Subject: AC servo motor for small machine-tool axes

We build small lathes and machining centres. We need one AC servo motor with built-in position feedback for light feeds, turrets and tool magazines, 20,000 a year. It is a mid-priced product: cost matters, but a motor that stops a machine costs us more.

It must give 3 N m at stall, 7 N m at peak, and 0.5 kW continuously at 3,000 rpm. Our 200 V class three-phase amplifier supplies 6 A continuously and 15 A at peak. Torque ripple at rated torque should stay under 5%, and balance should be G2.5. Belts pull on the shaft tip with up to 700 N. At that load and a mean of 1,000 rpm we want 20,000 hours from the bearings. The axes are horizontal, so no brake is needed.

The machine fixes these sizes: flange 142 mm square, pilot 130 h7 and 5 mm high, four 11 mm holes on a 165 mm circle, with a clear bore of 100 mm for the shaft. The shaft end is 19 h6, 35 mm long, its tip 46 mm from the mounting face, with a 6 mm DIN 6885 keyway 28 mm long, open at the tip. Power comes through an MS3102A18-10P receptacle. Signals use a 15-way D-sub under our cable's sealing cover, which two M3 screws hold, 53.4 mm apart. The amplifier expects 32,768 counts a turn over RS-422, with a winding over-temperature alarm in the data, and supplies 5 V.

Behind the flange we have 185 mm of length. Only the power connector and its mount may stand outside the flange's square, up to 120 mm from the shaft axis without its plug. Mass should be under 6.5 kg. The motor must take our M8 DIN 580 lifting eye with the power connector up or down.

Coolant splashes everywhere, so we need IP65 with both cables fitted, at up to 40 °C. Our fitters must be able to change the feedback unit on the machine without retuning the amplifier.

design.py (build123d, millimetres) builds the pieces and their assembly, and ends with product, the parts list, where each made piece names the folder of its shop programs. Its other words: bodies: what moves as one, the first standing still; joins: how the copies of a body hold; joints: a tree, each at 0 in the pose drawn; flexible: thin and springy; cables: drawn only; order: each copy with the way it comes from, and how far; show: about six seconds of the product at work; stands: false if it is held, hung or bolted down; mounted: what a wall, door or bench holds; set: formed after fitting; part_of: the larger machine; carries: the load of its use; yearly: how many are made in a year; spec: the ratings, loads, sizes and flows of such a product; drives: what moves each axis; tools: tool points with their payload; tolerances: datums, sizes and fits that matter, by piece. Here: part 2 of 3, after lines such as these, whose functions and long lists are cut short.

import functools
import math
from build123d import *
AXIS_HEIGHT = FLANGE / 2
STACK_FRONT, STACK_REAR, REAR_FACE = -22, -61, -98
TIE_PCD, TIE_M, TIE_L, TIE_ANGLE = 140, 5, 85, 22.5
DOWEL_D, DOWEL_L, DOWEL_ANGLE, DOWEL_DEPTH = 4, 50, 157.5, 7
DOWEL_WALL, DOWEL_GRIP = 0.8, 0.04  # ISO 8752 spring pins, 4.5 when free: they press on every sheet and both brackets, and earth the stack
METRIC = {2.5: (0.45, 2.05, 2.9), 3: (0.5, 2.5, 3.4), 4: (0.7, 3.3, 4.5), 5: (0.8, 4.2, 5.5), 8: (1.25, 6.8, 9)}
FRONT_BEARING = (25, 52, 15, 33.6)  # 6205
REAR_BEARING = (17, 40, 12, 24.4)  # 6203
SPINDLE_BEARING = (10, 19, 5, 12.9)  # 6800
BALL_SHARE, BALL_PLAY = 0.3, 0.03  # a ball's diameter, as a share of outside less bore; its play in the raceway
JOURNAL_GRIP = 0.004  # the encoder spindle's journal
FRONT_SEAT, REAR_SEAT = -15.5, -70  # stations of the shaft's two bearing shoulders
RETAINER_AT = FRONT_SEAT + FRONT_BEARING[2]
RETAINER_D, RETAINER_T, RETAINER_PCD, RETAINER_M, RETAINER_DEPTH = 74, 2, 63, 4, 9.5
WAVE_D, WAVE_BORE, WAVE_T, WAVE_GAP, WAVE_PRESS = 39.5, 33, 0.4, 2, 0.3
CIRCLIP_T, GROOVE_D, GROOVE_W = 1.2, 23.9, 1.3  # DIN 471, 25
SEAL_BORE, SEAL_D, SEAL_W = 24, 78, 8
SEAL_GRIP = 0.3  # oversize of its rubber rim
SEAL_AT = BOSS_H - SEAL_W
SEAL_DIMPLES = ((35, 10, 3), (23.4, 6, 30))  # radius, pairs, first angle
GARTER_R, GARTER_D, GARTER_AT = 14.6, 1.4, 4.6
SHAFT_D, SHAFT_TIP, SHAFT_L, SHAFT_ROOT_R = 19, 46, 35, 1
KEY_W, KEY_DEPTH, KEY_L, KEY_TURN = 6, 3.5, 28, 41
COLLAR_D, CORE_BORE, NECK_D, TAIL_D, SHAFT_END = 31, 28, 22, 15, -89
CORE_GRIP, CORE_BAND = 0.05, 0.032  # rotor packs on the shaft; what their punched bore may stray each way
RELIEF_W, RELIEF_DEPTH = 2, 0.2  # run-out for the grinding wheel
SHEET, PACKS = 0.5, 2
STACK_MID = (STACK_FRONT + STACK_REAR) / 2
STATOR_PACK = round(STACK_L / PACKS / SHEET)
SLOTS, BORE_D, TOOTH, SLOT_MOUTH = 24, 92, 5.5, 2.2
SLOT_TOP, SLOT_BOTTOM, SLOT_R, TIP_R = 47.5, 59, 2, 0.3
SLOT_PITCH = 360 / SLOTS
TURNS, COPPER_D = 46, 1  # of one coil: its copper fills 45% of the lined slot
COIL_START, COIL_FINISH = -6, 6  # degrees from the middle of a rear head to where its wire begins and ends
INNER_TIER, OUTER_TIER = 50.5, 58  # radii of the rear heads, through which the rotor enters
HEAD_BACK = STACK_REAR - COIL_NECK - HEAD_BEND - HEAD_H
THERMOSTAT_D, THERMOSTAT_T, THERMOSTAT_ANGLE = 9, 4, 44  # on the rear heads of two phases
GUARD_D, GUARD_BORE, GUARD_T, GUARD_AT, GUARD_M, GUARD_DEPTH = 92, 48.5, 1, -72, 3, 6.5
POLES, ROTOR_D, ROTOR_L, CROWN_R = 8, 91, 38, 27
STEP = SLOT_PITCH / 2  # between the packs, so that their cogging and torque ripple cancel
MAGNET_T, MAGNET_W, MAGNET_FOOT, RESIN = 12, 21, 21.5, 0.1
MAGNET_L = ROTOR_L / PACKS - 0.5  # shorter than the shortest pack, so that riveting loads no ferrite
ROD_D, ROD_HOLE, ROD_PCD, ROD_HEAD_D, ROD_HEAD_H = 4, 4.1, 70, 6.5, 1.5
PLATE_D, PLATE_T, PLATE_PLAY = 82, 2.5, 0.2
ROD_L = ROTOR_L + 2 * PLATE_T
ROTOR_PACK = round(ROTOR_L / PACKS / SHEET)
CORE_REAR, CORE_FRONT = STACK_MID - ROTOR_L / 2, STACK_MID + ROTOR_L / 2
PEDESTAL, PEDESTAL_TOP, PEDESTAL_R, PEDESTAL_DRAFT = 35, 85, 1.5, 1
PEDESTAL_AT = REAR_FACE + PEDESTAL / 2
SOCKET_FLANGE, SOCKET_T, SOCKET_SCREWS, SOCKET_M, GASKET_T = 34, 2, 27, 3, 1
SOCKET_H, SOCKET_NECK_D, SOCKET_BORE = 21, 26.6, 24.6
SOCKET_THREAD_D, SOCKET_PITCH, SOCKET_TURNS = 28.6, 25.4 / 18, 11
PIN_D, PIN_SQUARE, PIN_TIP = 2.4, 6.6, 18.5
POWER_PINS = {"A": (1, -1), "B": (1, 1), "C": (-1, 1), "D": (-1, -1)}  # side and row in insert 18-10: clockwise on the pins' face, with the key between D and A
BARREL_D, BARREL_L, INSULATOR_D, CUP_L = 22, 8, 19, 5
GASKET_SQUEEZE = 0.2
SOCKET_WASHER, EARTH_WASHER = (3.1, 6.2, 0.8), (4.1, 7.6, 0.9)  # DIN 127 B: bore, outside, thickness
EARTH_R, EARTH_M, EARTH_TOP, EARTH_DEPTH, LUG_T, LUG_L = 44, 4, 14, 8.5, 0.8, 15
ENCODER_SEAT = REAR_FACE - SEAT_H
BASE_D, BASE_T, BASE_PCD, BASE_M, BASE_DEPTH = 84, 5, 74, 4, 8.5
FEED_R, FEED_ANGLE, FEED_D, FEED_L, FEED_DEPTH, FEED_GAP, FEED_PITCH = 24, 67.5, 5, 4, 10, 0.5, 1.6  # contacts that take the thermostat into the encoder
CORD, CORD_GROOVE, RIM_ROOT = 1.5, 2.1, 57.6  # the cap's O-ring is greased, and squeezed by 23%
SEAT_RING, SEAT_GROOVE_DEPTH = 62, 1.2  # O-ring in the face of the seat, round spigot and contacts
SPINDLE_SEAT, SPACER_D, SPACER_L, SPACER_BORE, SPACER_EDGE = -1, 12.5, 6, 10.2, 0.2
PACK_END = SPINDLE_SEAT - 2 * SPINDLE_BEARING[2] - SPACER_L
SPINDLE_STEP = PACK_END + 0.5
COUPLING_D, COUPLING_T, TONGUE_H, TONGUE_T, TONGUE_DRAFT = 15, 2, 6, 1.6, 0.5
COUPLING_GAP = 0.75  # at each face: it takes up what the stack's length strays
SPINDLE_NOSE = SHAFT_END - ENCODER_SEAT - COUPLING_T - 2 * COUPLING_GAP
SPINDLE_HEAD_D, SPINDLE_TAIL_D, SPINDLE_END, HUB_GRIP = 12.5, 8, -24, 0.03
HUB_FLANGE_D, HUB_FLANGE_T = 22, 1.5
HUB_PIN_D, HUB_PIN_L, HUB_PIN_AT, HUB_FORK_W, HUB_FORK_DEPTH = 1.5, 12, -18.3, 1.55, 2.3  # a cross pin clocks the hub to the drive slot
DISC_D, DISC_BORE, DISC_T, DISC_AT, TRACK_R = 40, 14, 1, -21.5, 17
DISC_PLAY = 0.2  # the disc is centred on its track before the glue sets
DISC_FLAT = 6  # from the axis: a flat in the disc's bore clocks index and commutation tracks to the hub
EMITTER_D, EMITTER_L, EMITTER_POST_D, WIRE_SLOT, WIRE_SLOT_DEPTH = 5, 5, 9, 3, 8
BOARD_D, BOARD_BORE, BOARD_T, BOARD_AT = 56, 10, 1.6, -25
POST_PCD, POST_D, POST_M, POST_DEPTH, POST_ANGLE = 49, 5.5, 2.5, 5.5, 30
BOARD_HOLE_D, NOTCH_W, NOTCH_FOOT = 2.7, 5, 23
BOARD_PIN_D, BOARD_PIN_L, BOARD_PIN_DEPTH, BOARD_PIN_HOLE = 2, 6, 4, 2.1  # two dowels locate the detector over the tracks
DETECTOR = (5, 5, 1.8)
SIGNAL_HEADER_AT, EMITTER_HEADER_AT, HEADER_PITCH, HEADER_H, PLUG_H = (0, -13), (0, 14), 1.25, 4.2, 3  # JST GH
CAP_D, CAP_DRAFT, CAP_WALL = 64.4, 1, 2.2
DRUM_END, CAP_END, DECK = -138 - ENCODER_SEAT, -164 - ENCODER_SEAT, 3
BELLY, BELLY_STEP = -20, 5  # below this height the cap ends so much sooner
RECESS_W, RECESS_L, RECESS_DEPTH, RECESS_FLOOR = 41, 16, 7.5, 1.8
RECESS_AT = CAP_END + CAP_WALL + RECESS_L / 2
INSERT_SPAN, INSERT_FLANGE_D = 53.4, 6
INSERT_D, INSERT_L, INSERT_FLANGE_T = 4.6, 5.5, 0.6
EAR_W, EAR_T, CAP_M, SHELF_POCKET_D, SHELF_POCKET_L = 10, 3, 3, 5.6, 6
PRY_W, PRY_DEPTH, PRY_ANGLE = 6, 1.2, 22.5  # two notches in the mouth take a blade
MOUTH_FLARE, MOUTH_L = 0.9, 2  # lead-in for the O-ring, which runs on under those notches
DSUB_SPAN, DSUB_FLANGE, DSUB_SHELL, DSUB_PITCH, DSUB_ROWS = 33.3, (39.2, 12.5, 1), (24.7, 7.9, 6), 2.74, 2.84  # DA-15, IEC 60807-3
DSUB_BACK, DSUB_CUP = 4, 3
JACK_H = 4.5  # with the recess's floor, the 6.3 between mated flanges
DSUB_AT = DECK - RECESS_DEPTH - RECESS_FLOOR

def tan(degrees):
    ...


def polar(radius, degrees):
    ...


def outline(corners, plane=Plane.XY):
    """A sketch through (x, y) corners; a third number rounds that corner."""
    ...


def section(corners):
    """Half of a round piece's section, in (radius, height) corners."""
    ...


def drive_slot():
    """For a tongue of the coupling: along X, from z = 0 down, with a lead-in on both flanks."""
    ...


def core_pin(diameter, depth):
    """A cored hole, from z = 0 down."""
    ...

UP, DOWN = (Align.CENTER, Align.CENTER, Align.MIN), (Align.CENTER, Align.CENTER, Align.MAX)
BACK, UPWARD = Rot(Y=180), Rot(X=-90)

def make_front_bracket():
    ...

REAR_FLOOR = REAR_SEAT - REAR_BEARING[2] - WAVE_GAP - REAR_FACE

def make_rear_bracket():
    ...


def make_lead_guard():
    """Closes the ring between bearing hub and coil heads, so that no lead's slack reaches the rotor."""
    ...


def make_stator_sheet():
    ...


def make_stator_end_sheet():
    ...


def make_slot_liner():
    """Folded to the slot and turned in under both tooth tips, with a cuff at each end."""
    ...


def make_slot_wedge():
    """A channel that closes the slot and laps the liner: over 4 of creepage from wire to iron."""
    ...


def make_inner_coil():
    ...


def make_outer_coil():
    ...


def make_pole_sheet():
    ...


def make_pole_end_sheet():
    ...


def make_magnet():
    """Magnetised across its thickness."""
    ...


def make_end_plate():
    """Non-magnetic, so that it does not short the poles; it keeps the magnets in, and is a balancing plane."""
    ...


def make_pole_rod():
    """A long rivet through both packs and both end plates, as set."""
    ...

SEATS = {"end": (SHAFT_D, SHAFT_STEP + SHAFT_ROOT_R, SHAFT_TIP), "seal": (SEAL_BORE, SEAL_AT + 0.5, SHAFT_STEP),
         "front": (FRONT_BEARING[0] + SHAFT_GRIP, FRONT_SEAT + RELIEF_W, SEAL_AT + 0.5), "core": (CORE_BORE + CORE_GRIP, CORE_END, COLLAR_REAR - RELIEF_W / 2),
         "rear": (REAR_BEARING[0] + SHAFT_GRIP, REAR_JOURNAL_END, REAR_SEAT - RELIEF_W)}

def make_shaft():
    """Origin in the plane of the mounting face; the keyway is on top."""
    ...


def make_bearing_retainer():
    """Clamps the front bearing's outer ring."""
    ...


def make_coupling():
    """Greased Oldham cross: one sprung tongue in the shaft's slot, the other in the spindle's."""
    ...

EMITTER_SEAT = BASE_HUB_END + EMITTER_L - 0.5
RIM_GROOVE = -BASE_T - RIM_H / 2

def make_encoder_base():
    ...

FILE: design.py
def spindle_contour(extra=0):
    """From the tail to the head; extra is the grinding stock on its two seats."""
    tail, journal, head = (SPINDLE_TAIL_D + HUB_GRIP) / 2, (SPINDLE_BEARING[0] + JOURNAL_GRIP) / 2, SPINDLE_HEAD_D / 2
    return [(tail - 0.3, SPINDLE_END), (tail + extra, SPINDLE_END + 0.6 + 2 * extra), (tail + extra, SPINDLE_STEP, 0.3), (journal - 0.3, SPINDLE_STEP),
            (journal + extra, SPINDLE_STEP + 0.6 + 2 * extra), (journal + extra, SPINDLE_SEAT), (head - 0.2, SPINDLE_SEAT), (head, SPINDLE_SEAT + 0.2), (head, SPINDLE_NOSE - 0.3), (head - 0.3, SPINDLE_NOSE)]


SPINDLE_RELIEF = (SPINDLE_BEARING[0] - 2 * RELIEF_DEPTH, SPINDLE_SEAT - RELIEF_W / 2, SPINDLE_SEAT)


def make_encoder_spindle():
    root, start, end = SPINDLE_RELIEF
    with BuildPart() as spindle:
        revolve(section([(0, SPINDLE_END), *spindle_contour(), (0, SPINDLE_NOSE)]), Axis.Z)
        revolve(section([(root / 2, start), (SPINDLE_HEAD_D, start), (SPINDLE_HEAD_D, end), (root / 2, end)]), Axis.Z, mode=Mode.SUBTRACT)
        with Locations((0, 0, SPINDLE_NOSE)):
            add(drive_slot(), mode=Mode.SUBTRACT)
        with Locations(Plane.YZ.shift_origin((0, 0, HUB_PIN_AT))):
            Hole(HUB_PIN_D / 2)
    return spindle.part


def make_bearing_spacer():
    """Between the inner rings of the spindle's bearings, so that pressing the hub on loads no ball."""
    with BuildPart() as spacer:
        Cylinder(SPACER_D / 2, SPACER_L, align=UP)
        chamfer(spacer.edges().filter_by(GeomType.CIRCLE), SPACER_EDGE)
        Hole(SPACER_BORE / 2)
    return spacer.part


HUB_CONTOUR = [((DISC_BORE - DISC_PLAY) / 2 - 0.3, SPINDLE_END), ((DISC_BORE - DISC_PLAY) / 2, SPINDLE_END + 0.3), ((DISC_BORE - DISC_PLAY) / 2, DISC_AT), (HUB_FLANGE_D / 2, DISC_AT),
               (HUB_FLANGE_D / 2, DISC_AT + HUB_FLANGE_T), (SPINDLE_HEAD_D / 2, DISC_AT + HUB_FLANGE_T), (SPINDLE_HEAD_D / 2, PACK_END)]


def make_disc_hub():
    """Pressed on the spindle against its bearings, with its fork over the cross pin; carries the disc on a pilot with a flat."""
    r = SPINDLE_TAIL_D / 2
    with BuildPart() as hub:
        revolve(section([(r, SPINDLE_END), *HUB_CONTOUR, (r + 0.3, PACK_END), (r, PACK_END - 0.3)]), Axis.Z)
        with Locations((0, 0, PACK_END)):
            Box(HUB_FLANGE_D, HUB_FORK_W, HUB_FORK_DEPTH, align=DOWN, mode=Mode.SUBTRACT)
        with Locations((0, DISC_FLAT - DISC_PLAY / 2, DISC_AT)):
            Box(DISC_BORE, DISC_BORE, DISC_BORE, align=(Align.CENTER, Align.MIN, Align.MAX), mode=Mode.SUBTRACT)
    return hub.part


def make_encoder_board():
    """Underside toward the disc; the notch lets the leads of emitter and thermostat through."""
    with BuildPart() as board:
        with BuildSketch():
            Circle(BOARD_D / 2)
            Circle(BOARD_BORE / 2, mode=Mode.SUBTRACT)
            with PolarLocations(POST_PCD / 2, 3, POST_ANGLE):
                Circle(BOARD_HOLE_D / 2, mode=Mode.SUBTRACT)
            with PolarLocations(POST_PCD / 2, 2):
                Circle(BOARD_PIN_HOLE / 2, mode=Mode.SUBTRACT)
            with Locations((0, BOARD_D / 2)):
                SlotOverall(BOARD_D - 2 * NOTCH_FOOT, NOTCH_W, rotation=90, mode=Mode.SUBTRACT)
        extrude(amount=BOARD_T)
    return board.part


def cap_radius(z):
    return CAP_D / 2 + (z + BASE_T) * tan(CAP_DRAFT)


def deck_plane(height):
    return Plane((0, height, RECESS_AT), x_dir=(1, 0, 0), z_dir=(0, 1, 0))


def belly_step(wall=0):
    """What is set back under the cap's rear end, seen from outside, or from inside a wall."""
    top, end = BELLY + wall, CAP_END + BELLY_STEP + wall
    with BuildPart() as step:
        extrude(outline([(top + 0.1, CAP_END - 1), (top - 0.1, end, 1), (-CAP_D, end), (-CAP_D, CAP_END - 1)], Plane.YZ), CAP_D, both=True)
    return step.part


def cap_room():
    """What the mould's core leaves hollow."""
    end, mouth, under = CAP_END + CAP_WALL, -BASE_T, DSUB_AT - RECESS_L / 2 * tan(0.5) + 0.01
    with BuildPart() as room:
        revolve(section([(0, mouth), (cap_radius(mouth) - CAP_WALL + MOUTH_FLARE, mouth), (cap_radius(mouth - MOUTH_L) - CAP_WALL, mouth - MOUTH_L),
                         (cap_radius(end) - CAP_WALL, end, 1), (0, end)]), Axis.Z)
        extrude(outline([(DECK - CAP_WALL - 0.2, CAP_END), (DECK - CAP_WALL + 0.1, DRUM_END + CAP_WALL, 1), (CAP_D, DRUM_END + CAP_WALL), (CAP_D, CAP_END)], Plane.YZ),
                CAP_D, both=True, mode=Mode.SUBTRACT)
        add(belly_step(CAP_WALL), mode=Mode.SUBTRACT)
        # the recess's housing, and the shelf that takes the inserts
        for width, reach in ((RECESS_W + 2 * CAP_WALL, RECESS_L + CAP_WALL), (2 * CAP_D, RECESS_L / 2 + INSERT_D / 2 + 1.8)):
            with BuildSketch(Plane.XY.offset(end)), Locations((0, under)):
                Rectangle(width, 2 * RECESS_DEPTH, align=(Align.CENTER, Align.MIN))
            extrude(amount=reach, taper=0.5, mode=Mode.SUBTRACT)
        with BuildSketch(Plane.XY.offset(mouth)):
            Rectangle(CAP_D + 3, PRY_W, rotation=PRY_ANGLE)
        extrude(amount=-PRY_DEPTH, taper=10)
    return room.part


def cap_slide_cores():
    """Recess, socket window and holes, which a slide draws upward."""
    with BuildPart() as cores:
        with BuildSketch(deck_plane(DECK)):
            RectangleRounded(RECESS_W, RECESS_L, 0.8)
        extrude(amount=-RECESS_DEPTH, taper=CAP_DRAFT)
        with BuildSketch(deck_plane(DECK - RECESS_DEPTH)):
            add(dsub_outline(DSUB_SHELL[0] + 2, DSUB_SHELL[1] + 2))
            with GridLocations(DSUB_SPAN, 0, 2, 1):
                Circle(METRIC[CAP_M][2] / 2)
        extrude(amount=-RECESS_FLOOR - 0.3)
        with Locations(deck_plane(DECK)), GridLocations(INSERT_SPAN, 0, 2, 1):
            Cylinder(INSERT_FLANGE_D / 2, INSERT_FLANGE_T, align=DOWN)
            Cone(INSERT_D / 2 - 0.2, INSERT_D / 2 - 0.1, INSERT_L + 1.5, align=DOWN)
    return cores.part


def make_encoder_cap():
    mouth = -BASE_T
    with BuildPart() as cap:
        revolve(section([(0, mouth), (cap_radius(mouth), mouth), (cap_radius(CAP_END), CAP_END, 1), (0, CAP_END)]), Axis.Z)
        with Locations((0, DECK, DRUM_END)):
            Box(2 * CAP_D, CAP_D, CAP_D, align=(Align.CENTER, Align.MIN, Align.MAX), mode=Mode.SUBTRACT)
        fillet(cap.edges().filter_by(GeomType.CIRCLE).filter_by_position(Axis.Z, DRUM_END - 0.1, DRUM_END + 0.1), 1)
        add(belly_step(), mode=Mode.SUBTRACT)
        # four ears for the screws
        with BuildSketch(Plane.XY.offset(mouth)):
            with PolarLocations(BASE_PCD / 2 - EAR_W / 2, 4):
                RectangleRounded(2 * EAR_W - 1, EAR_W, 3.5)
        extrude(amount=-EAR_T, taper=2)
        with PolarLocations(BASE_PCD / 2, 4):
            Hole(METRIC[CAP_M][2] / 2)
        add(cap_room(), mode=Mode.SUBTRACT)
        add(cap_slide_cores(), mode=Mode.SUBTRACT)
        # pockets that core the shelf out behind the inserts
        with Locations(Pos(0, (DECK + DSUB_AT) / 2, CAP_END) * BACK), GridLocations(INSERT_SPAN - 2, 0, 2, 1):
            add(core_pin(SHELF_POCKET_D, SHELF_POCKET_L), mode=Mode.SUBTRACT)
    return cap.part


# ---- Bought parts

def ring(bore, outside, width, edge=0):
    with BuildPart() as part:
        Cylinder(outside / 2, width, align=UP)
        if edge:
            chamfer(part.edges().filter_by(GeomType.CIRCLE), edge)
        Hole(bore / 2)
    return part.part


def ball_track(bearing, play=0):
    bore, outside, width, _ = bearing
    with BuildPart() as track, Locations((0, 0, width / 2)):
        Torus((bore + outside) / 4, BALL_SHARE * (outside - bore) / 2 + play)
    return track.part


def inner_ring(bearing):
    """With its raceway."""
    bore, _, width, shoulder = bearing
    with BuildPart() as part:
        add(ring(bore, shoulder, width))
        add(ball_track(bearing, BALL_PLAY), mode=Mode.SUBTRACT)
    return part.part


def outer_ring(bearing):
    """With its seals; the balls in the inner ring's raceway are drawn as one ring."""
    _, outside, width, shoulder = bearing
    with BuildPart() as part:
        add(ring(shoulder + 0.5, outside, width, 0.3))
        add(ball_track(bearing))
    return part.part


def pin(diameter, length, edge):
    with BuildPart() as part:
        Cylinder(diameter / 2, length, align=UP)
        chamfer(part.edges().filter_by(GeomType.CIRCLE), edge)
    return part.part


def spring_pin(diameter, length, wall):
    """Slotted, as it sits in its hole."""
    with BuildPart() as part:
        add(pin(diameter + DOWEL_GRIP, length, wall / 2))
        Hole(diameter / 2 - wall)
        Box(diameter, wall / 2, length, align=(Align.MIN, Align.CENTER, Align.MIN), mode=Mode.SUBTRACT)
    return part.part


def screw(size, length, head_d, head_h, edge, key=0):
    """With a hexagon socket of that key, or a cross recess."""
    with BuildPart() as part:
        revolve(section([(0, -length), (0.38 * size, -length), (size / 2, 0.12 * size - length), (size / 2, 0), (head_d / 2, 0), (head_d / 2, head_h, edge), (0, head_h)]), Axis.Z)
        with BuildSketch(Plane.XY.offset(head_h)):
            if key:
                RegularPolygon(key / 2, 6, major_radius=False)
            else:
                Rectangle(size, size / 4)
                Rectangle(size / 4, size)
        extrude(amount=-0.55 * head_h, mode=Mode.SUBTRACT)
    return part.part


def o_ring(bore):
    with BuildPart() as part:
        Torus((bore + CORD) / 2, CORD / 2)
    return part.part


def make_circlip():
    with BuildPart() as clip:
        with BuildSketch():
            with Locations((0, -0.7)):
                Circle(GROOVE_D / 2 + 2.3)
            with Locations((0, GROOVE_D / 2 + 1.4)):
                RectangleRounded(10, 5, 1.8)
                with Locations((0, 0.6)), GridLocations(5.6, 0, 2, 1):
                    Circle(1, mode=Mode.SUBTRACT)
                Rectangle(2, 8, mode=Mode.SUBTRACT)
            Circle(GROOVE_D / 2, mode=Mode.SUBTRACT)
        extrude(amount=CIRCLIP_T)
    return clip.part


def make_wave_washer():
    """Three waves give 45 N when pressed from 3.2 to the gap of 2; it is drawn only a little higher than that gap."""
    rise = (WAVE_GAP + WAVE_PRESS - WAVE_T) / 2
    rims = [Edge.make_spline([Vector(*polar(d / 2, a), rise * (1 + math.cos(math.radians(3 * a)))) for a in range(0, 360, 10)], periodic=True) for d in (WAVE_BORE, WAVE_D)]
    with BuildPart() as washer:
        add(Solid.extrude(Face.make_surface_from_curves(*rims), (0, 0, WAVE_T)))
    return washer.part


def make_oil_seal():
    """Ribbed face and spring toward the oil side; the hollow back clears the retainer's screws."""
    r, lip, top = (SEAL_D + SEAL_GRIP) / 2, SEAL_BORE / 2, SEAL_W
    with BuildPart() as seal:
        revolve(section([(r - 2.2, 0), (r - 0.65, 0), (r, 1), (r, top, 0.7), (36.4, top), (36.2, top - 0.3), (33.6, top - 0.3), (33.4, top), (32.2, top, 1), (29.3, top - 2.6, 2.5),
                         (26.4, top, 1), (25, top), (24.8, top - 0.3), (22, top - 0.3), (21.8, top), (18.3, top, 0.6), (18.3, 2.4, 1), (lip + 2, 2.4, 1), (lip + 2, GARTER_AT + 1.2),
                         (lip + 0.8, GARTER_AT + 1.2), (lip - 0.2, GARTER_AT - 0.3), (lip + 0.7, 2.6), (lip + 0.7, 1.8), (lip + 0.1, 1), (lip + 1.2, 0.8), (20.2, 0.8, 2), (20.2, 6, 1),
                         (25.5, 6, 1), (29.3, 3.4, 3), (33, 6, 1), (r - 2.2, 6, 1)]), Axis.Z)
        with BuildSketch(Plane.XY.offset(top)):
            for radius, pairs, first in SEAL_DIMPLES:
                with PolarLocations(radius, pairs, first), GridLocations(0, 2.4, 1, 2):
                    Rectangle(1.6, 1.1)
        extrude(amount=-1.1, mode=Mode.SUBTRACT)
    return seal.part


def make_garter_spring():
    with BuildPart() as spring:
        Torus(GARTER_R, GARTER_D / 2)
    return spring.part


def socket_flange():
    with BuildSketch() as flange:
        RectangleRounded(SOCKET_FLANGE, SOCKET_FLANGE, (SOCKET_FLANGE - SOCKET_SCREWS) / 2)
        with GridLocations(SOCKET_SCREWS, SOCKET_SCREWS, 2, 2):
            Circle(1.6, mode=Mode.SUBTRACT)
    return flange.sketch


def make_receptacle_shell():
    """Origin under its flange; the key points to -X. Its thread is drawn as rings."""
    neck, crest, first = SOCKET_NECK_D / 2, SOCKET_THREAD_D / 2, SOCKET_H - 1.5 - SOCKET_TURNS * SOCKET_PITCH
    turns = [(r, first + (k + part) * SOCKET_PITCH) for k in range(SOCKET_TURNS) for r, part in ((neck + 0.2, 0), (crest, 0.42), (crest, 0.58))]
    with BuildPart() as shell:
        revolve(section([(INSULATOR_D / 2, -BARREL_L), (BARREL_D / 2, -BARREL_L), (BARREL_D / 2, 0), (neck + 0.2, 0), *turns, (neck, SOCKET_H - 1.5), (neck, SOCKET_H, 0.3),
                         (SOCKET_BORE / 2, SOCKET_H, 0.3), (SOCKET_BORE / 2, SOCKET_T), (INSULATOR_D / 2, SOCKET_T)]), Axis.Z)
        with BuildSketch():
            add(socket_flange())
            Circle(SOCKET_BORE / 2, mode=Mode.SUBTRACT)
        extrude(amount=SOCKET_T)
        with BuildSketch(Plane.XY.offset(SOCKET_T)), Locations((0.3 - SOCKET_BORE / 2, 0)):
            RectangleRounded(1.8, 2.2, 0.5)
        extrude(amount=SOCKET_H - SOCKET_T - 1.5)
    return shell.part


def make_receptacle_insulator():
    with BuildPart() as insulator:
        with BuildSketch(Plane.XY.offset(-BARREL_L)):
            Circle(INSULATOR_D / 2)
            with GridLocations(PIN_SQUARE, PIN_SQUARE, 2, 2):
                Circle(PIN_D / 2, mode=Mode.SUBTRACT)
        extrude(amount=BARREL_L + SOCKET_T + 1)
    return insulator.part


def make_receptacle_pin():
    """Size 12 contact with a solder cup."""
    r, cup = PIN_D / 2, -BARREL_L - CUP_L
    with BuildPart() as contact:
        revolve(section([(0, PIN_TIP), (r, PIN_TIP, r - 0.1), (r, -BARREL_L), (r + 0.6, -BARREL_L), (r + 0.6, cup), (r, cup), (r, cup + 3), (0, cup + 3)]), Axis.Z)
    return contact.part


def make_receptacle_gasket():
    with BuildPart() as gasket:
        with BuildSketch():
            add(socket_flange())
            Circle(BARREL_D / 2 + 0.5, mode=Mode.SUBTRACT)
        extrude(amount=GASKET_T + GASKET_SQUEEZE)
    return gasket.part


def make_earth_lug():
    """Ring terminal; its barrel lies along Y."""
    with BuildPart() as lug:
        with BuildSketch():
            Circle(4)
            Rectangle(3, LUG_L - 5, align=(Align.CENTER, Align.MIN))
            Circle(EARTH_M / 2 + 0.15, mode=Mode.SUBTRACT)
        extrude(amount=LUG_T)
        with BuildSketch(Plane.XZ.offset(-LUG_L)), Locations((0, 2)):
            Circle(1.9)
            Circle(1.15, mode=Mode.SUBTRACT)
        extrude(amount=7)
    return lug.part


def make_thermostat():
    """A sealed disc in an insulating cap, with two tags toward -X."""
    with BuildPart() as thermostat:
        add(pin(THERMOSTAT_D, THERMOSTAT_T, 0.5))
        with Locations((0, 0, THERMOSTAT_T / 2)), GridLocations(0, FEED_PITCH, 1, 2):
            Box(THERMOSTAT_D / 2 + 1.5, 0.8, 0.8, align=(Align.MAX, Align.CENTER, Align.CENTER))
    return thermostat.part


def feed_contact(pins):
    """Half of the round connector, with its face on z = 0 and two solder tails behind; its pads are concentric, so it needs no clocking."""
    with BuildPart() as contact:
        add(pin(FEED_D - 0.05, FEED_L, 0.3))
        with GridLocations(FEED_PITCH, 0, 2, 1):
            Cylinder(0.4, FEED_L + 1, align=UP)
        if pins:
            with Locations((0, 0), (FEED_PITCH, 0)):
                Cylinder(0.4, FEED_GAP, align=DOWN)
    return contact.part


def make_code_disc():
    with BuildPart() as disc:
        add(pin(DISC_D, DISC_T, 0.2))
        with BuildSketch():
            Circle(DISC_BORE / 2)
            with Locations((0, DISC_FLAT)):
                Rectangle(DISC_BORE, DISC_BORE, align=(Align.CENTER, Align.MIN), mode=Mode.SUBTRACT)
        extrude(amount=DISC_T, mode=Mode.SUBTRACT)
    return disc.part


def make_emitter():
    """A can with a lens toward -Z, and two leads bent toward +Y."""
    r = (EMITTER_D - 0.1) / 2
    with BuildPart() as emitter:
        revolve(section([(0, 0), (r, 0), (r, -EMITTER_L), (r - 0.4, -EMITTER_L), (r - 0.4, -EMITTER_L - 1.2, 1.1), (0, -EMITTER_L - 1.2)]), Axis.Z)
        with GridLocations(1.4, 0, 2, 1):
            Box(0.5, 0.5, 2, align=UP)
            with Locations((0, 0, 2)):
                Box(0.5, 3, 0.5, align=(Align.CENTER, Align.MIN, Align.CENTER))
    return emitter.part


def make_detector():
    with BuildPart() as detector:
        Box(*DETECTOR, align=DOWN)
    return detector.part


def header(ways):
    with BuildPart() as part:
        Box(HEADER_PITCH * (ways - 1) + 4.5, 4.2, HEADER_H, align=UP)
        with BuildSketch(Plane.XY.offset(HEADER_H)):
            add(plug_outline(ways))
        extrude(amount=1 - HEADER_H, mode=Mode.SUBTRACT)
    return part.part


def plug_outline(ways, grip=0):
    """With a key on one side."""
    with BuildSketch() as sketch:
        Rectangle(HEADER_PITCH * (ways - 1) + 2.5 + grip, 2.2 + grip)
        Rectangle(1.5, 1.6, align=(Align.CENTER, Align.MIN))
    return sketch.sketch


def plug(ways):
    with BuildPart() as part:
        with BuildSketch(Plane.XY.offset(1)):
            add(plug_outline(ways, 0.04))
        extrude(amount=HEADER_H - 1 + PLUG_H)
    return part.part


def dsub_outline(width, height):
    """The D: its sides lean by 10 degrees."""
    return outline([(side * (width / 2 + way * height / 2 * tan(10) - 0.3), way * height / 2, height / 3) for side, way in ((1, -1), (1, 1), (-1, 1), (-1, -1))])


DSUB_CONTACTS = [((k - (count - 1) / 2) * DSUB_PITCH, way * DSUB_ROWS / 2) for count, way in ((8, 1), (7, -1)) for k in range(count)]

def make_signal_socket_shell():
    """Origin on the face of its flange, which has two clinched M3 nuts."""
    (length, width, thick), (long, short, high) = DSUB_FLANGE, DSUB_SHELL
    with BuildPart() as shell:
        with BuildSketch():
            RectangleRounded(length, width, 1)
        extrude(amount=-thick)
        extrude(dsub_outline(long, short), high)
        extrude(dsub_outline(long, short), -DSUB_BACK)
        extrude(dsub_outline(long - 1, short - 1), high, both=True, mode=Mode.SUBTRACT)
        with GridLocations(DSUB_SPAN, 0, 2, 1):
            Cylinder(2.5, DSUB_BACK, align=DOWN)
            Hole(CAP_M / 2)
    return shell.part


def make_signal_socket_insulator():
    long, short, high = DSUB_SHELL
    with BuildPart() as insulator:
        with BuildSketch(Plane.XY.offset(-DSUB_BACK)):
            add(dsub_outline(long - 1, short - 1))
            with Locations(DSUB_CONTACTS):
                Circle(0.7, mode=Mode.SUBTRACT)
        extrude(amount=DSUB_BACK + high + 0.2)
    return insulator.part


def make_signal_contact():
    with BuildPart() as contact:
        with Locations((0, 0, -DSUB_BACK - DSUB_CUP)):
            Cylinder(0.7, DSUB_CUP + DSUB_BACK + DSUB_SHELL[2] - 1, align=UP)
        with Locations((0, 0, DSUB_SHELL[2] - 1)):
            Cylinder(0.5, 4, align=DOWN, mode=Mode.SUBTRACT)
    return contact.part


def make_jack_post():
    with BuildPart() as post:
        with BuildSketch():
            RegularPolygon(2.5, 6, major_radius=False)
            Circle(CAP_M / 2, mode=Mode.SUBTRACT)
        extrude(amount=JACK_H)
        Cylinder(2.4, 1, align=UP)
        Cylinder(CAP_M / 2, 6, align=DOWN)
    return post.part


def make_insert():
    with BuildPart() as insert:
        Cylinder(INSERT_FLANGE_D / 2, INSERT_FLANGE_T, align=DOWN)
        Cone(INSERT_D / 2 - 0.16, INSERT_D / 2 - 0.08, INSERT_L, align=DOWN)
        CounterSinkHole(CAP_M / 2, CAP_M / 2 + 0.3, counter_sink_angle=90)
    return insert.part


# ---- Assembly

MOTOR = Pos(0, 0, AXIS_HEIGHT) * Location(Plane.YZ)
ROTOR = MOTOR * Rot(Z=KEY_TURN)
ENCODER = MOTOR * Pos(Z=ENCODER_SEAT)
SPINDLE = ROTOR * Pos(Z=ENCODER_SEAT)
BOARD = ENCODER * Pos(Z=BOARD_AT) * BACK
RECEPTACLE = Pos(PEDESTAL_AT, 0, AXIS_HEIGHT + PEDESTAL_TOP + GASKET_T)
EARTH = MOTOR * Pos(-EARTH_R, 0, REAR_FACE + EARTH_TOP)
DSUB = ENCODER * deck_plane(DSUB_AT).location
EMITTER = ENCODER * Pos(0, TRACK_R, EMITTER_SEAT)
THERMOSTAT = MOTOR * Rot(Z=THERMOSTAT_ANGLE) * Pos((INNER_TIER + OUTER_TIER) / 2, 0, HEAD_BACK) * Rot(X=180)
FEED_PADS = ENCODER * Rot(Z=FEED_ANGLE) * Pos(FEED_R, 0) * Rot(Z=-90)
FEED_PINS = FEED_PADS * Pos(Z=-FEED_GAP) * Rot(X=180)
# Each pack, from its end sheet; the stator's second pack is turned by half a turn, so that the strip's taper cancels
STATOR_PACKS = [MOTOR * Pos(Z=STACK_REAR), MOTOR * Pos(Z=STACK_MID) * Rot(Z=180)]
ROTOR_PACKS = [ROTOR * Pos(Z=CORE_REAR), ROTOR * Pos(Z=CORE_FRONT) * BACK]
SIGNAL_HEADER, EMITTER_HEADER = (BOARD * Pos(*at, BOARD_T) for at in (SIGNAL_HEADER_AT, EMITTER_HEADER_AT))


def around(frame, count, first, z, radius=0):
    return [frame * Rot(Z=first + 360 * k / count) * Pos(radius, 0, z) for k in range(count)]


def square(side):
    return [Pos(*polar(side / math.sqrt(2), 45 + 90 * k)) for k in range(4)]


if __name__ == "__main__":
    stator_sheet, pole_sheet, liner, wedge = make_stator_sheet(), make_pole_sheet(), make_slot_liner(), make_slot_wedge()
    stator_end_sheet, pole_end_sheet = make_stator_end_sheet(), make_pole_end_sheet()
    dowel, board_dowel, guard_screw = spring_pin(DOWEL_D, DOWEL_L, DOWEL_WALL), pin(BOARD_PIN_D, BOARD_PIN_L, 0.2), screw(GUARD_M, 6, 5.6, 2.4, 1.2)
    inner_coil, outer_coil, magnet, end_plate = make_inner_coil(), make_outer_coil(), make_magnet(), make_end_plate()
    rod, power_pin, contact, jack_post, insert = make_pole_rod(), make_receptacle_pin(), make_signal_contact(), make_jack_post(), make_insert()
    spindle_inner, spindle_outer = inner_ring(SPINDLE_BEARING), outer_ring(SPINDLE_BEARING)
    tie_bolt, retainer_screw, base_screw = screw(TIE_M, TIE_L, 8.5, 3.5, 1, 4), screw(RETAINER_M, 10, 7.6, 2.2, 1.8, 2.5), screw(BASE_M, 12, 7, 4, 0.4, 3)
    socket_screw, cap_screw, board_screw = screw(SOCKET_M, 10, 5.6, 2.4, 1.2), screw(CAP_M, 8, 5.6, 2.4, 1.2), screw(POST_M, 6, 5, 2.1, 1)
    spring_washer, cap_washer = ring(*SOCKET_WASHER), ring(3.2, 7, 0.5)
    pack = (PACK_END, SPINDLE_SEAT - SPINDLE_BEARING[2])
    assembly = Compound(children=[
        MOTOR * make_front_bracket(),  # Front bracket-1
        MOTOR * Pos(Z=REAR_FACE) * make_rear_bracket(),  # Rear bracket-1
        *[at * stator_end_sheet for at in STATOR_PACKS],  # Stator end sheet
        *[at * Pos(Z=k * SHEET) * stator_sheet for at in STATOR_PACKS for k in range(1, STATOR_PACK)],  # Stator sheet
        *[at * dowel for at in around(MOTOR, 2, DOWEL_ANGLE, STACK_MID - DOWEL_L / 2, TIE_PCD / 2)],  # Dowel
        *[at * liner for at in around(MOTOR, SLOTS, SLOT_PITCH / 2, STACK_MID)],  # Slot liner
        *[at * wedge for at in around(MOTOR, SLOTS, SLOT_PITCH / 2, STACK_MID)],  # Slot wedge
        *[at * outer_coil for at in around(MOTOR, SLOTS // 4, 0, STACK_MID)],  # Outer coil
        *[at * inner_coil for at in around(MOTOR, SLOTS // 4, 2 * SLOT_PITCH, STACK_MID)],  # Inner coil
        THERMOSTAT * make_thermostat(),  # Thermostat-1
        *[at * BACK * tie_bolt for at in around(MOTOR, 4, TIE_ANGLE, REAR_FACE, TIE_PCD / 2)],  # Tie bolt
        ROTOR * make_shaft(),  # Shaft-1
        *[ROTOR * Pos(Z=z) * end_plate for z in (CORE_REAR - PLATE_T, CORE_FRONT)],  # End plate
        *[at * rod for at in around(ROTOR, POLES, 0, STACK_MID - ROD_L / 2, ROD_PCD / 2)],  # Pole rod
        *[at * pole_end_sheet for at in ROTOR_PACKS],  # Pole end sheet
        *[at * Pos(Z=k * SHEET) * pole_sheet for at in ROTOR_PACKS for k in range(1, ROTOR_PACK)],  # Pole sheet
        *[at * magnet for core in ROTOR_PACKS for at in around(core, POLES, STEP / 2 + 180 / POLES, ROTOR_L / PACKS / 2, MAGNET_FOOT + MAGNET_W / 2)],  # Magnet
        MOTOR * Pos(Z=FRONT_SEAT) * inner_ring(FRONT_BEARING),  # Front bearing inner-1
        MOTOR * Pos(Z=FRONT_SEAT) * outer_ring(FRONT_BEARING),  # Front bearing outer-1
        MOTOR * Pos(Z=RETAINER_AT) * make_bearing_retainer(),  # Bearing retainer-1
        *[at * retainer_screw for at in around(MOTOR, 4, TIE_ANGLE, RETAINER_AT + RETAINER_T, RETAINER_PCD / 2)],  # Retainer screw
        ROTOR * Pos(Z=RETAINER_AT) * make_circlip(),  # Circlip-1
        MOTOR * Pos(Z=SEAL_AT) * make_oil_seal(),  # Oil seal-1
        MOTOR * Pos(Z=SEAL_AT + GARTER_AT) * make_garter_spring(),  # Seal garter-1
        MOTOR * Pos(Z=REAR_SEAT - REAR_BEARING[2]) * inner_ring(REAR_BEARING),  # Rear bearing inner-1
        MOTOR * Pos(Z=REAR_SEAT - REAR_BEARING[2]) * outer_ring(REAR_BEARING),  # Rear bearing outer-1
        MOTOR * Pos(Z=REAR_FACE + REAR_FLOOR - WAVE_PRESS / 2) * make_wave_washer(),  # Wave washer-1
        EARTH * make_earth_lug(),  # Earth lug-1
        EARTH * Pos(Z=LUG_T) * ring(*EARTH_WASHER),  # Earth washer-1
        EARTH * Pos(Z=LUG_T + EARTH_WASHER[2]) * screw(EARTH_M, 8, 8, 3.1, 1.6),  # Earth screw-1
        MOTOR * Pos(Z=GUARD_AT) * make_lead_guard(),  # Lead guard-1
        *[at * guard_screw for at in around(MOTOR, 4, 45, GUARD_AT + GUARD_T, BASE_PCD / 2)],  # Guard screw
        FEED_PADS * feed_contact(pins=False),  # Thermostat pads-1
        FEED_PINS * feed_contact(pins=True),  # Thermostat pins-1
        RECEPTACLE * Pos(Z=-GASKET_T - GASKET_SQUEEZE / 2) * make_receptacle_gasket(),  # Receptacle gasket-1
        RECEPTACLE * make_receptacle_shell(),  # Receptacle shell-1
        RECEPTACLE * make_receptacle_insulator(),  # Receptacle insulator-1
        *[RECEPTACLE * at * power_pin for at in square(PIN_SQUARE)],  # Receptacle pin
        *[RECEPTACLE * at * Pos(Z=SOCKET_T) * spring_washer for at in square(SOCKET_SCREWS)],  # Lock washer
        *[RECEPTACLE * at * Pos(Z=SOCKET_T + SOCKET_WASHER[2]) * socket_screw for at in square(SOCKET_SCREWS)],  # Receptacle screw
        ROTOR * Pos(Z=SHAFT_END - COUPLING_GAP - COUPLING_T / 2) * make_coupling(),  # Coupling-1
        ENCODER * make_encoder_base(),  # Encoder base-1
        ENCODER * Pos(Z=SEAT_GROOVE_DEPTH / 2) * o_ring(SEAT_RING),  # Seat O-ring-1
        ENCODER * Pos(Z=RIM_GROOVE) * o_ring(RIM_ROOT),  # Cap O-ring-1
        *[at * BACK * base_screw for at in around(ENCODER, 4, 45, -BASE_T, BASE_PCD / 2)],  # Encoder screw
        SPINDLE * make_encoder_spindle(),  # Encoder spindle-1
        *[ENCODER * Pos(Z=z) * spindle_inner for z in pack],  # Spindle bearing inner
        *[ENCODER * Pos(Z=z) * spindle_outer for z in pack],  # Spindle bearing outer
        SPINDLE * Pos(Z=PACK_END + SPINDLE_BEARING[2]) * make_bearing_spacer(),  # Bearing spacer-1
        SPINDLE * Pos(-HUB_PIN_L / 2, 0, HUB_PIN_AT) * Rot(Y=90) * spring_pin(HUB_PIN_D, HUB_PIN_L, 0.3),  # Hub pin-1
        SPINDLE * make_disc_hub(),  # Disc hub-1
        SPINDLE * Pos(Z=DISC_AT - DISC_T) * make_code_disc(),  # Code disc-1
        EMITTER * make_emitter(),  # Emitter-1
        *[at * board_dowel for at in around(BOARD, 2, 0, -BOARD_PIN_DEPTH, POST_PCD / 2)],  # Board dowel
        BOARD * make_encoder_board(),  # Encoder board-1
        BOARD * Pos(0, TRACK_R) * make_detector(),  # Detector-1
        SIGNAL_HEADER * header(6),  # Signal header-1
        SIGNAL_HEADER * plug(6),  # Signal plug-1
        EMITTER_HEADER * header(4),  # Emitter header-1
        EMITTER_HEADER * plug(4),  # Emitter plug-1
        *[at * board_screw for at in around(BOARD, 3, POST_ANGLE, BOARD_T, POST_PCD / 2)],  # Board screw
        ENCODER * make_encoder_cap(),  # Encoder cap-1
        *[ENCODER * deck_plane(DECK).location * Pos(side * INSERT_SPAN / 2, 0) * insert for side in (-1, 1)],  # Insert
        DSUB * make_signal_socket_shell(),  # Signal socket shell-1
        DSUB * make_signal_socket_insulator(),  # Signal socket insulator-1
        *[DSUB * Pos(*at) * contact for at in DSUB_CONTACTS],  # Signal contact
        *[DSUB * Pos(side * DSUB_SPAN / 2, 0, RECESS_FLOOR) * jack_post for side in (-1, 1)],  # Jack post
        *[at * BACK * cap_washer for at in around(ENCODER, 4, 0, -BASE_T - EAR_T, BASE_PCD / 2)],  # Cap washer
        *[at * BACK * cap_screw for at in around(ENCODER, 4, 0, -BASE_T - EAR_T - 0.5, BASE_PCD / 2)],  # Cap screw
    ])


# ---- Wiring

def wire(d, colour, *way):
    """A lead through (frame, point, direction) stops."""
    return {"d": d, "finish": f"{colour} plastic",
            "through": [["frame", list((frame * Pos(*point)).position), list((frame * Pos(*heading)).position - frame.position)] for frame, point, heading in way]}


CUP = -BARREL_L - CUP_L + 1
PLUG_TOP, NOTCH_WAY = BOARD_AT - BOARD_T - HEADER_H - PLUG_H, (NOTCH_FOOT + BOARD_D / 2) / 2
RISE, FALL, AFT, FORE = (0, 1, 0), (0, -1, 0), (0, 0, -1), (0, 0, 1)
LEAD_PLANES, BOW_FOOT = {1: PEDESTAL_AT, -1: PEDESTAL_AT - PIN_SQUARE / 2}, 29  # for the front and the rear row of pins


def tier(number):
    """Coil 0 lies on the X axis; the others follow at two slots' pitch, in alternate tiers."""
    return INNER_TIER if number % 2 else OUTER_TIER


def coil_link(start, end, drop, onto=COIL_START):
    """Sleeved wire from the finish of one coil to the start of another, or in the star to its finish, laced behind the rear heads."""
    first, last = 2 * SLOT_PITCH * start + COIL_FINISH, 2 * SLOT_PITCH * end + onto
    rise, stops = tier(end) - tier(start), []
    for part, depth in ((0, -0.3), (0.25, drop), (0.5, drop), (0.75, drop), (1, -0.3)):
        radius, angle = tier(start) + rise * part, first + (last - first) * part
        lean = math.degrees(math.atan(rise / radius / math.radians(last - first)))
        stops.append((MOTOR, (*polar(radius, angle), HEAD_BACK - depth), (*polar(1, angle + 90 - lean), 0)))
    return wire(1.4, "white", *stops)


def pin_stop(across, along):
    return RECEPTACLE, (along * PIN_SQUARE / 2, across * PIN_SQUARE / 2, CUP), FORE


def power_lead(colour, side, row, *start):
    """It bows toward the hub, behind the lead guard, before it rises to its pin: slack to solder the receptacle outside the pedestal."""
    x, z = side * PIN_SQUARE / 2, LEAD_PLANES[row]
    return wire(2, colour, *start, (MOTOR, (x + side * 11, BOW_FOOT, z), (-side, 0, 0)), (MOTOR, (x, BOW_FOOT + 11, z), RISE), (MOTOR, (x, SLOT_BOTTOM - 4, z), RISE), pin_stop(side, row))


def phase_lead(colour, side, row, number, aside):
    """From the rear head of a coil, so many degrees beside its middle."""
    x, y = polar(tier(number), 2 * SLOT_PITCH * number + aside)
    leave = FALL if side < 0 else (0.7, -0.7, 0) if row > 0 else (-0.6, -0.8, 0)
    bend = HEAD_BACK - LEAD_PLANES[row]
    return power_lead(colour, side, row, (MOTOR, (x, y, HEAD_BACK), AFT), (MOTOR, (x + bend * leave[0], y + bend * leave[1], LEAD_PLANES[row]), leave))


def signal_lead(way, contact_number, colour):
    """125 long, stowed in a figure of eight: the cap stands 60 clear of the board while the plug goes in."""
    x, y = DSUB_CONTACTS[contact_number]
    across, foot, fold, loop, sink = (way - 2.5) * HEADER_PITCH, SIGNAL_HEADER_AT[1], 3.2, 7.5, 0.4
    stops, level = [((across, foot, PLUG_TOP), AFT), ((across, foot - fold, PLUG_TOP - fold), FALL)], PLUG_TOP - fold
    for side in (1, -1):
        for angle in (90, 180, 270, 360):
            (cos, sin), radius, level = polar(1, angle), loop + side * across, level - sink
            stops.append(((side * (radius * cos - loop), foot - fold - radius * sin, level), (-side * sin, -cos, 0)))
    reach = (level - RECESS_AT + y) / 2
    stops += [(((across + x) / 2, foot - fold - reach, level - reach), AFT), ((x, foot - fold, RECESS_AT - y), RISE), ((x, DSUB_AT - DSUB_BACK - DSUB_CUP, RECESS_AT - y), RISE)]
    return wire(0.9, colour, *[(ENCODER, *stop) for stop in stops])


def board_lead(way, colour, *start):
    """Through the board's notch, and over into the emitter plug."""
    x, foot = (1.5 - way) * HEADER_PITCH, EMITTER_HEADER_AT[1]
    return wire(0.7, colour, *start, (ENCODER, (0.8 * x, NOTCH_WAY, BOARD_AT + 4), AFT), (ENCODER, (0.8 * x, NOTCH_WAY, BOARD_AT - 4), AFT),
                (ENCODER, (x, NOTCH_WAY - 5, PLUG_TOP - 2.3), FALL), (ENCODER, (x, foot + 2.3, PLUG_TOP - 2.3), FALL), (ENCODER, (x, foot, PLUG_TOP), FORE))


def emitter_lead(way, side, colour):
    return board_lead(way, colour, (EMITTER, (side * 0.7, 3, 2), RISE), (ENCODER, (side * 0.7, NOTCH_WAY - 0.5, EMITTER_SEAT - 1), AFT))


def contact_lead(way, side):
    return board_lead(way, "brown", (FEED_PINS, (side * FEED_PITCH / 2, 0, FEED_L + 1), FORE), (FEED_PINS, (side * FEED_PITCH / 2, 0, FEED_L + 3), FORE))


def thermostat_lead(side):
    """95 long, stowed in a hairpin behind the lead guard: it is threaded through the pads' seat with the bracket held off, and soldered to a tail outside."""
    x, foot, top, fold, level = side * FEED_PITCH / 2, 17, 28, 6, 10
    return wire(0.9, "brown", (THERMOSTAT, (-THERMOSTAT_D / 2 - 1.5, x, THERMOSTAT_T / 2), (-1, 0, 0)), (FEED_PADS, (8, 17 - x, 22 - x), (-0.9, -0.3, -0.3)),
                (FEED_PADS, (x, 13, 14), AFT), (FEED_PADS, (x, foot, level), RISE), (FEED_PADS, (x, top, level), RISE), (FEED_PADS, (-fold, top + fold + x, level), (-1, 0, 0)),
                (FEED_PADS, (-2 * fold - x, top, level), FALL), (FEED_PADS, (-x, 3.5, FEED_DEPTH - 2), (0, -0.9, -0.3)), (FEED_PADS, (-x, 0, FEED_L + 1), (0, -0.3, -1)))


def copies(piece, count):
    return [f"{piece}-{k + 1}" for k in range(count)]


def stacks(kind, count):
    """The copies in each pack, from its end sheet."""
    sheets = copies(f"{kind} sheet", PACKS * (count - 1))
    return [[end, *sheets[k * (count - 1):(k + 1) * (count - 1)]] for k, end in enumerate(copies(f"{kind} end sheet", PACKS))]


def made(folder, material, finish):
    return {"folder": folder, "material": material, "finish": finish}


def bought(name, material, finish, grams, **more):
    return {"bought": name, "material": material, "finish": finish, "grams": grams, **more}


def thread(male, size, start, end):
    return {"male": male, "d": size, "pitch": METRIC[size][0], "from": start, "to": end}


def put(names, way=None, travel=40, **more):
    step = {"put": [names] if isinstance(names, str) else names, **more}
    return {**step, "from": way, "travel": travel} if way else step


def stacked(name, sheets, way):
    """A pack, as the die's last station builds it."""
    return {"group": name, "steps": [put(sheets[0]), *[put(sheet, way, 5) for sheet in sheets[1:]]]}


FRONT, REAR, TOP = [1, 0, 0], [-1, 0, 0], [0, 0, 1]
STATOR_STACKS, ROTOR_STACKS = stacks("Stator", STATOR_PACK), stacks("Pole", ROTOR_PACK)
SHEETS, POLE_COPIES = sum(STATOR_STACKS, []), sum(ROTOR_STACKS, [])
LINERS, WEDGES, RODS, MAGNETS = copies("Slot liner", SLOTS), copies("Slot wedge", SLOTS), copies("Pole rod", POLES), copies("Magnet", PACKS * POLES)
OUTER_COILS, INNER_COILS = copies("Outer coil", SLOTS // 4), copies("Inner coil", SLOTS // 4)
POWER_UNIT = ["Receptacle shell-1", "Receptacle insulator-1", *copies("Receptacle pin", 4)]
SIGNAL_UNIT = ["Signal socket shell-1", "Signal socket insulator-1", *copies("Signal contact", len(DSUB_CONTACTS))]
RECEPTACLE_NAME, DSUB_NAME = "MS3102A18-10P power receptacle, 4 pins, 23 A 500 V", "D-sub DA-15 socket with solder cups and M3 clinch nuts"
SEAL_NAME, WINDING_NAME = "rotary shaft seal 24 x 78 x 8 NBR with garter spring", f"motor winding of enamelled copper wire {COPPER_D}, class F, {TURNS} turns, heads taped"


def coil_in(slot):
    return OUTER_COILS[(slot + 2) // 4 % 6] if slot % 4 in (1, 2) else INNER_COILS[slot // 4]


product = {
    "name": "AC servo motor",
    "yearly": 20000,
    "pieces": {
        "Front bracket": made("front_bracket", "aluminium A380", "aluminium"),
        "Rear bracket": made("rear_bracket", "aluminium A380", "black paint"),
        "Stator sheet": made("stator_sheet", "electrical steel M400-50A", "black paint"),
        "Stator end sheet": made("stator_end_sheet", "electrical steel M400-50A", "black paint"),
        # wedges and guard are of polyester film faced with aramid paper (NMN, class F)
        "Lead guard": made("lead_guard", "PET", "white plastic"),
        "Slot wedge": made("slot_wedge", "PET", "white plastic"),
        "Shaft": made("shaft", "steel C45", "steel"),
        "End plate": made("end_plate", "aluminium 5052-H32", "aluminium"),
        "Pole sheet": made("pole_sheet", "electrical steel M400-50A", "steel"),
        "Pole end sheet": made("pole_end_sheet", "electrical steel M400-50A", "steel"),
        "Pole rod": {**made("pole_rod", "cold-heading steel C10C", "steel"), "set": True},
        "Bearing retainer": made("bearing_retainer", "structural steel S355", "zinc steel"),
        "Coupling": {**made("coupling", "PA6-GF30", "black plastic"), "flexible": True},
        "Encoder base": made("encoder_base", "aluminium A380", "aluminium"),
        "Encoder spindle": made("encoder_spindle", "stainless steel 303", "stainless steel"),
        "Bearing spacer": made("bearing_spacer", "aluminium 6061-T6", "aluminium"),
        "Disc hub": made("disc_hub", "aluminium 6061-T6", "aluminium"),
        "Encoder board": made("encoder_board", "FR4", "green plastic"),
        "Encoder cap": made("encoder_cap", "PBT-GF30", "#e8282c plastic"),
        "Outer coil": bought(WINDING_NAME + ", outer tier", "copper", "copper", 61),
        "Inner coil": bought(WINDING_NAME + ", inner tier", "copper", "copper", 58),
        "Slot liner": bought("formed slot liner, polyester laminate 0.25, class F", "PET", "white plastic", 0.5),
        "Thermostat": bought("bimetal winding thermostat, normally closed, opens at 140 C, 250 V 2.5 A, in an insulating cap for 2 kV", "PET", "white plastic", 1.5),
        "Thermostat pads": bought("round 2-pole spring-contact connector 5 x 4, 1 A, half with concentric gold pads", "PBT-GF30", "black plastic", 0.2),
        "Thermostat pins": bought("round 2-pole spring-contact connector 5 x 4, 1 A, half with spring pins, pressed in by 0.8", "PBT-GF30", "black plastic", 0.2),
        "Magnet": bought(f"sintered ferrite block magnet {MAGNET_W} x {MAGNET_L} x {MAGNET_T}, Y40 (0.44 T, 340 kA/m)", "ferrite", "dark grey", 23),
        "Dowel": bought(f"ISO 8752 slotted spring pin {DOWEL_D} x {DOWEL_L}, zinc plated", "spring steel", "zinc steel", 3),
        "Hub pin": bought(f"ISO 8752 slotted spring pin {HUB_PIN_D} x {HUB_PIN_L}", "stainless spring steel 301", "stainless steel", 0.1),
        "Board dowel": {"bought": f"ISO2338 {BOARD_PIN_D}x{BOARD_PIN_L}"},
        "Guard screw": {"bought": "ISO7045 M3x6"},
        "Tie bolt": bought(f"low-head socket screw M{TIE_M}x{TIE_L}, 8.8, head as DIN 7984", "steel", "blackened steel", 14, threads=[thread(True, TIE_M, [0, 0, 22 - TIE_L], [0, 0, -TIE_L])]),
        "Front bearing inner": {"bought": "BEARING 6205", "grams": 40},
        "Front bearing outer": {"bought": "BEARING 6205", "grams": 88},
        "Rear bearing inner": {"bought": "BEARING 6203", "grams": 20},
        "Rear bearing outer": {"bought": "BEARING 6203", "grams": 45},
        "Spindle bearing inner": {"bought": "BEARING 6800", "grams": 2},
        "Spindle bearing outer": {"bought": "BEARING 6800", "grams": 3.5},
        "Retainer screw": {"bought": "ISO7380 M4x10"},
        "Circlip": bought("DIN 471 circlip 25 x 1.2", "spring steel", "blackened steel", 2, flexible=True),
        "Wave washer": bought("wave spring washer 39.5 x 33 x 0.4, free height 3.2, for a 6203", "spring steel", "blackened steel", 1.2, flexible=True),
        "Oil seal": bought(SEAL_NAME, "rubber NBR", "black rubber", 38),
        "Seal garter": bought(SEAL_NAME, "spring steel", "blackened steel", 1),
        "Earth lug": bought("crimp ring terminal M4, 1.5 mm2, for the earth lead", "copper", "tin", 1),
        "Earth washer": bought("DIN 127 B spring lock washer M4", "spring steel", "zinc steel", 0.2),
        "Earth screw": {"bought": "ISO7045 M4x8"},
        "Receptacle gasket": bought("MS52000 flange gasket, shell 18", "rubber NBR", "black rubber", 1),
        "Receptacle shell": bought(RECEPTACLE_NAME, "aluminium", "black paint", 14),
        "Receptacle insulator": bought(RECEPTACLE_NAME, "bakelite", "black plastic", 5),
        "Receptacle pin": bought(RECEPTACLE_NAME, "brass", "silver", 1.3),
        "Lock washer": bought("DIN 127 B spring lock washer M3", "spring steel", "blackened steel", 0.1),
        "Receptacle screw": {"bought": "ISO7045 M3x10", "finish": "blackened steel"},
        "Seat O-ring": {"bought": f"ORING {SEAT_RING}x{CORD}", "material": "rubber NBR"},
        "Cap O-ring": {"bought": f"ORING {int(RIM_ROOT)}x{CORD}", "material": "rubber NBR"},
        "Encoder screw": {"bought": "ISO4762 M4x12"},
        "Code disc": bought("chrome-on-glass code disc 40 x 14 x 1, 2048 lines, with index and U, V, W tracks for 8 poles clocked to the flat in its bore", "glass", "clear", 2.8),
        "Emitter": bought("infrared LED 850 nm 20 mA in a 4.9 metal can with collimating lens", "steel", "nickel", 0.4),
        "Detector": bought("optical encoder chip: photodiode array, 16-fold interpolator and counter with SPI, index and U, V, W outputs, 5 V, QFN 5 x 5", "epoxy", "black plastic", 0.1),
        "Signal header": bought("JST GH header BM06B-GHS-TBT, 6 ways", "PA6", "white plastic", 0.3),
        "Signal plug": bought("JST GH plug GHR-06V-S, 6 ways, keyed", "PA6", "white plastic", 0.2),
        "Emitter header": bought("JST GH header BM04B-GHS-TBT, 4 ways", "PA6", "white plastic", 0.2),
        "Emitter plug": bought("JST GH plug GHR-04V-S, 4 ways, keyed", "PA6", "white plastic", 0.15),
        "Board screw": {"bought": "ISO7045 M2.5x6"},
        "Insert": bought("flanged heat-set insert M3 x 5.5", "brass", "brass", 0.5, threads=[thread(False, CAP_M, [0, 0, 0], [0, 0, -INSERT_L])]),
        "Signal socket shell": bought(DSUB_NAME, "steel", "tin", 5, threads=[thread(False, CAP_M, [s * DSUB_SPAN / 2, 0, 0], [s * DSUB_SPAN / 2, 0, -DSUB_BACK]) for s in (-1, 1)]),
        "Signal socket insulator": bought(DSUB_NAME, "PBT-GF30", "black plastic", 2),
        "Signal contact": bought(DSUB_NAME, "brass", "gold", 0.13),
        "Jack post": bought("D-sub jack screw M3, hexagon 5 x 4.5", "brass", "brass", 1, threads=[thread(True, CAP_M, [0, 0, 0], [0, 0, -6])]),
        "Cap washer": {"bought": "ISO7089 M3"},
        "Cap screw": {"bought": "ISO7045 M3x8"},
    },
    "bodies": {
        "frame": ["Front bracket-1"],
        "rotor": ["Shaft-1", *copies("End plate", 2), *RODS, *POLE_COPIES, *MAGNETS, "Front bearing inner-1", "Rear bearing inner-1", "Circlip-1",
                  "Coupling-1", "Encoder spindle-1", *copies("Spindle bearing inner", 2), "Bearing spacer-1", "Hub pin-1", "Disc hub-1", "Code disc-1"],
    },
    "joins": [
        # Sealant closes the joints of the stack, and every screw without a lock washer has threadlocker; neither is listed
        # The die clinches each sheet's pegs into the pits of the sheet before, metal to metal
        *[[a, b, "crimp"] for pack in STATOR_STACKS + ROTOR_STACKS for a, b in zip(pack, pack[1:])],
        # The spring pins grip every stator sheet, and the shaft every rotor sheet; the end sheets are named
        *[[name, other, "press"] for name in copies("Dowel", 2) for other in (*copies("Stator end sheet", PACKS), "Front bracket-1", "Rear bracket-1")],
        *[[name, "Shaft-1", "press"] for name in copies("Pole end sheet", PACKS)],
        # Varnish sets liners, coils and wedges in the stator, and resin the magnets in their pack; one sheet of each is named
        *[[name, SHEETS[0], "glue"] for name in LINERS],
        *[[name, coil_in(slot), "glue"] for names in (LINERS, WEDGES) for slot, name in enumerate(names)],
        *[[name, ROTOR_STACKS[k // POLES][ROTOR_PACK // 2], "glue"] for k, name in enumerate(MAGNETS)],
        *[[name, "End plate-2", "stake"] for name in RODS],
        ["Thermostat-1", "Outer coil-2", "glue"], ["Thermostat pads-1", "Rear bracket-1", "glue"], ["Thermostat pins-1", "Encoder base-1", "glue"],
        ["Front bearing inner-1", "Shaft-1", "press"], ["Rear bearing inner-1", "Shaft-1", "press"], ["Circlip-1", "Shaft-1", "snap"],
        ["Oil seal-1", "Front bracket-1", "press"],
        *[[name, "Encoder spindle-1", "press"] for name in (*copies("Spindle bearing inner", 2), "Hub pin-1", "Disc hub-1")],
        *[[name, "Encoder base-1", "press"] for name in copies("Board dowel", 2)],
        # the front ring carries a weight while the compound cures, which preloads the pair
        *[[name, "Encoder base-1", "glue"] for name in copies("Spindle bearing outer", 2)],
        ["Code disc-1", "Disc hub-1", "glue"], ["Emitter-1", "Encoder base-1", "glue"],
        *[[name, "Encoder board-1", "solder"] for name in ("Detector-1", "Signal header-1", "Emitter header-1")],
        # the plugs also latch, and the inserts are knurled and melted in
        ["Signal plug-1", "Signal header-1", "press"], ["Emitter plug-1", "Emitter header-1", "press"],
        *[[name, "Encoder cap-1", "press"] for name in copies("Insert", 2)],
    ],
    # the rotor's packs and both inner rings stay tight on the shaft at both ends of these bands
    "tolerances": {
        "Shaft": {"features": [{"at": [0, -d / 2, (start + end) / 2], "size": "js6"} for d, start, end in (SEATS[name] for name in ("core", "front", "rear"))]},
        **{name: {"features": [{"at": [0, -CORE_BORE / 2, SHEET / 2], "size": [-CORE_BAND, CORE_BAND]}]} for name in ("Pole sheet", "Pole end sheet")},
    },
    "joints": [{"name": "shaft", "type": "hinge", "on": "frame", "moves": "rotor", "at": [0, 0, AXIS_HEIGHT], "axis": FRONT}],
    # 184 turns a phase, with the magnets at 80 C: 3 N m at 5.3 A with 4% of ripple, and 7 N m or more at 15 A at every angle;
    # at 3000 rpm the back voltage is 125 V cold, and 0.5 kW is the continuous output
    # All twelve coils and sixteen magnets drive, and one of each is named
    "drives": [{"joint": "shaft", "by": ["Inner coil-1", "Magnet-1"], "rated": 3, "peak": 7, "speed": 18000, "brake": False}],
    "tools": [{"on": "Shaft-1", "at": [SHAFT_TIP, 0, AXIS_HEIGHT], "payload_kg": 70}],

    # Supply rails, both from the servo amplifier in the machine's cabinet, whose contactor the stop button opens,
    # and whose breaker, current limit and thermal model protect the winding, with the thermostat behind them:
    #   three phases, 200 V class, 5.3 A (15 A peak): receptacle pins A, B, C -> leads of 1.25 mm2 -> U, V, W, four coils each in series -> star
    #   earth: pin D -> green lead -> lug, lock washer and screw on the rear bracket -> two spring pins -> every stator sheet and the front bracket
    #   5 V, 0.1 A, with the request and data pairs (RS-422): D-sub -> six leads -> signal plug -> board, which carries the detector
    #   emitter, 20 mA from that 5 V: board -> emitter plug -> two leads
    #   thermostat, 1 mA from that 5 V: board -> emitter plug -> two leads -> spring pins -> pads -> two leads; when it opens, the serial data carry the alarm
    # There is no brake and no fan.
    "cables": [
        phase_lead("red", *POWER_PINS["A"], 2, -6),
        phase_lead("white", *POWER_PINS["B"], 3, -16),
        phase_lead("black", *POWER_PINS["C"], 4, -3),
        power_lead("green", *POWER_PINS["D"], (EARTH, (0, LUG_L - 2, 2), RISE), (MOTOR, (-EARTH_R, BOW_FOOT, LEAD_PLANES[-1]), RISE), (MOTOR, (9 - EARTH_R, BOW_FOOT + 9, LEAD_PLANES[-1]), (1, 0, 0))),
        *[coil_link(number, number + 3, 1.2 + 1.5 * (number % 3)) for number in range(2, 11)],
        coil_link(11, 12, 0.7, COIL_FINISH), coil_link(12, 13, 0.7, COIL_FINISH),
        *[signal_lead(way, number, colour) for way, (number, colour) in enumerate(zip(range(1, 7), ("red", "black", "blue", "white", "yellow", "green")))],
        contact_lead(0, 1), contact_lead(1, -1), emitter_lead(2, 1, "red"), emitter_lead(3, -1, "black"),
        thermostat_lead(1), thermostat_lead(-1),
    ],
    # the leads are fed through the rear bracket and soldered before receptacle and pads are fitted; cables have no step
    "order": [
        put("Front bracket-1"),
        put(["Front bearing outer-1", "Front bearing inner-1"], FRONT),
        put("Bearing retainer-1", FRONT),
        put(copies("Retainer screw", 4), FRONT),
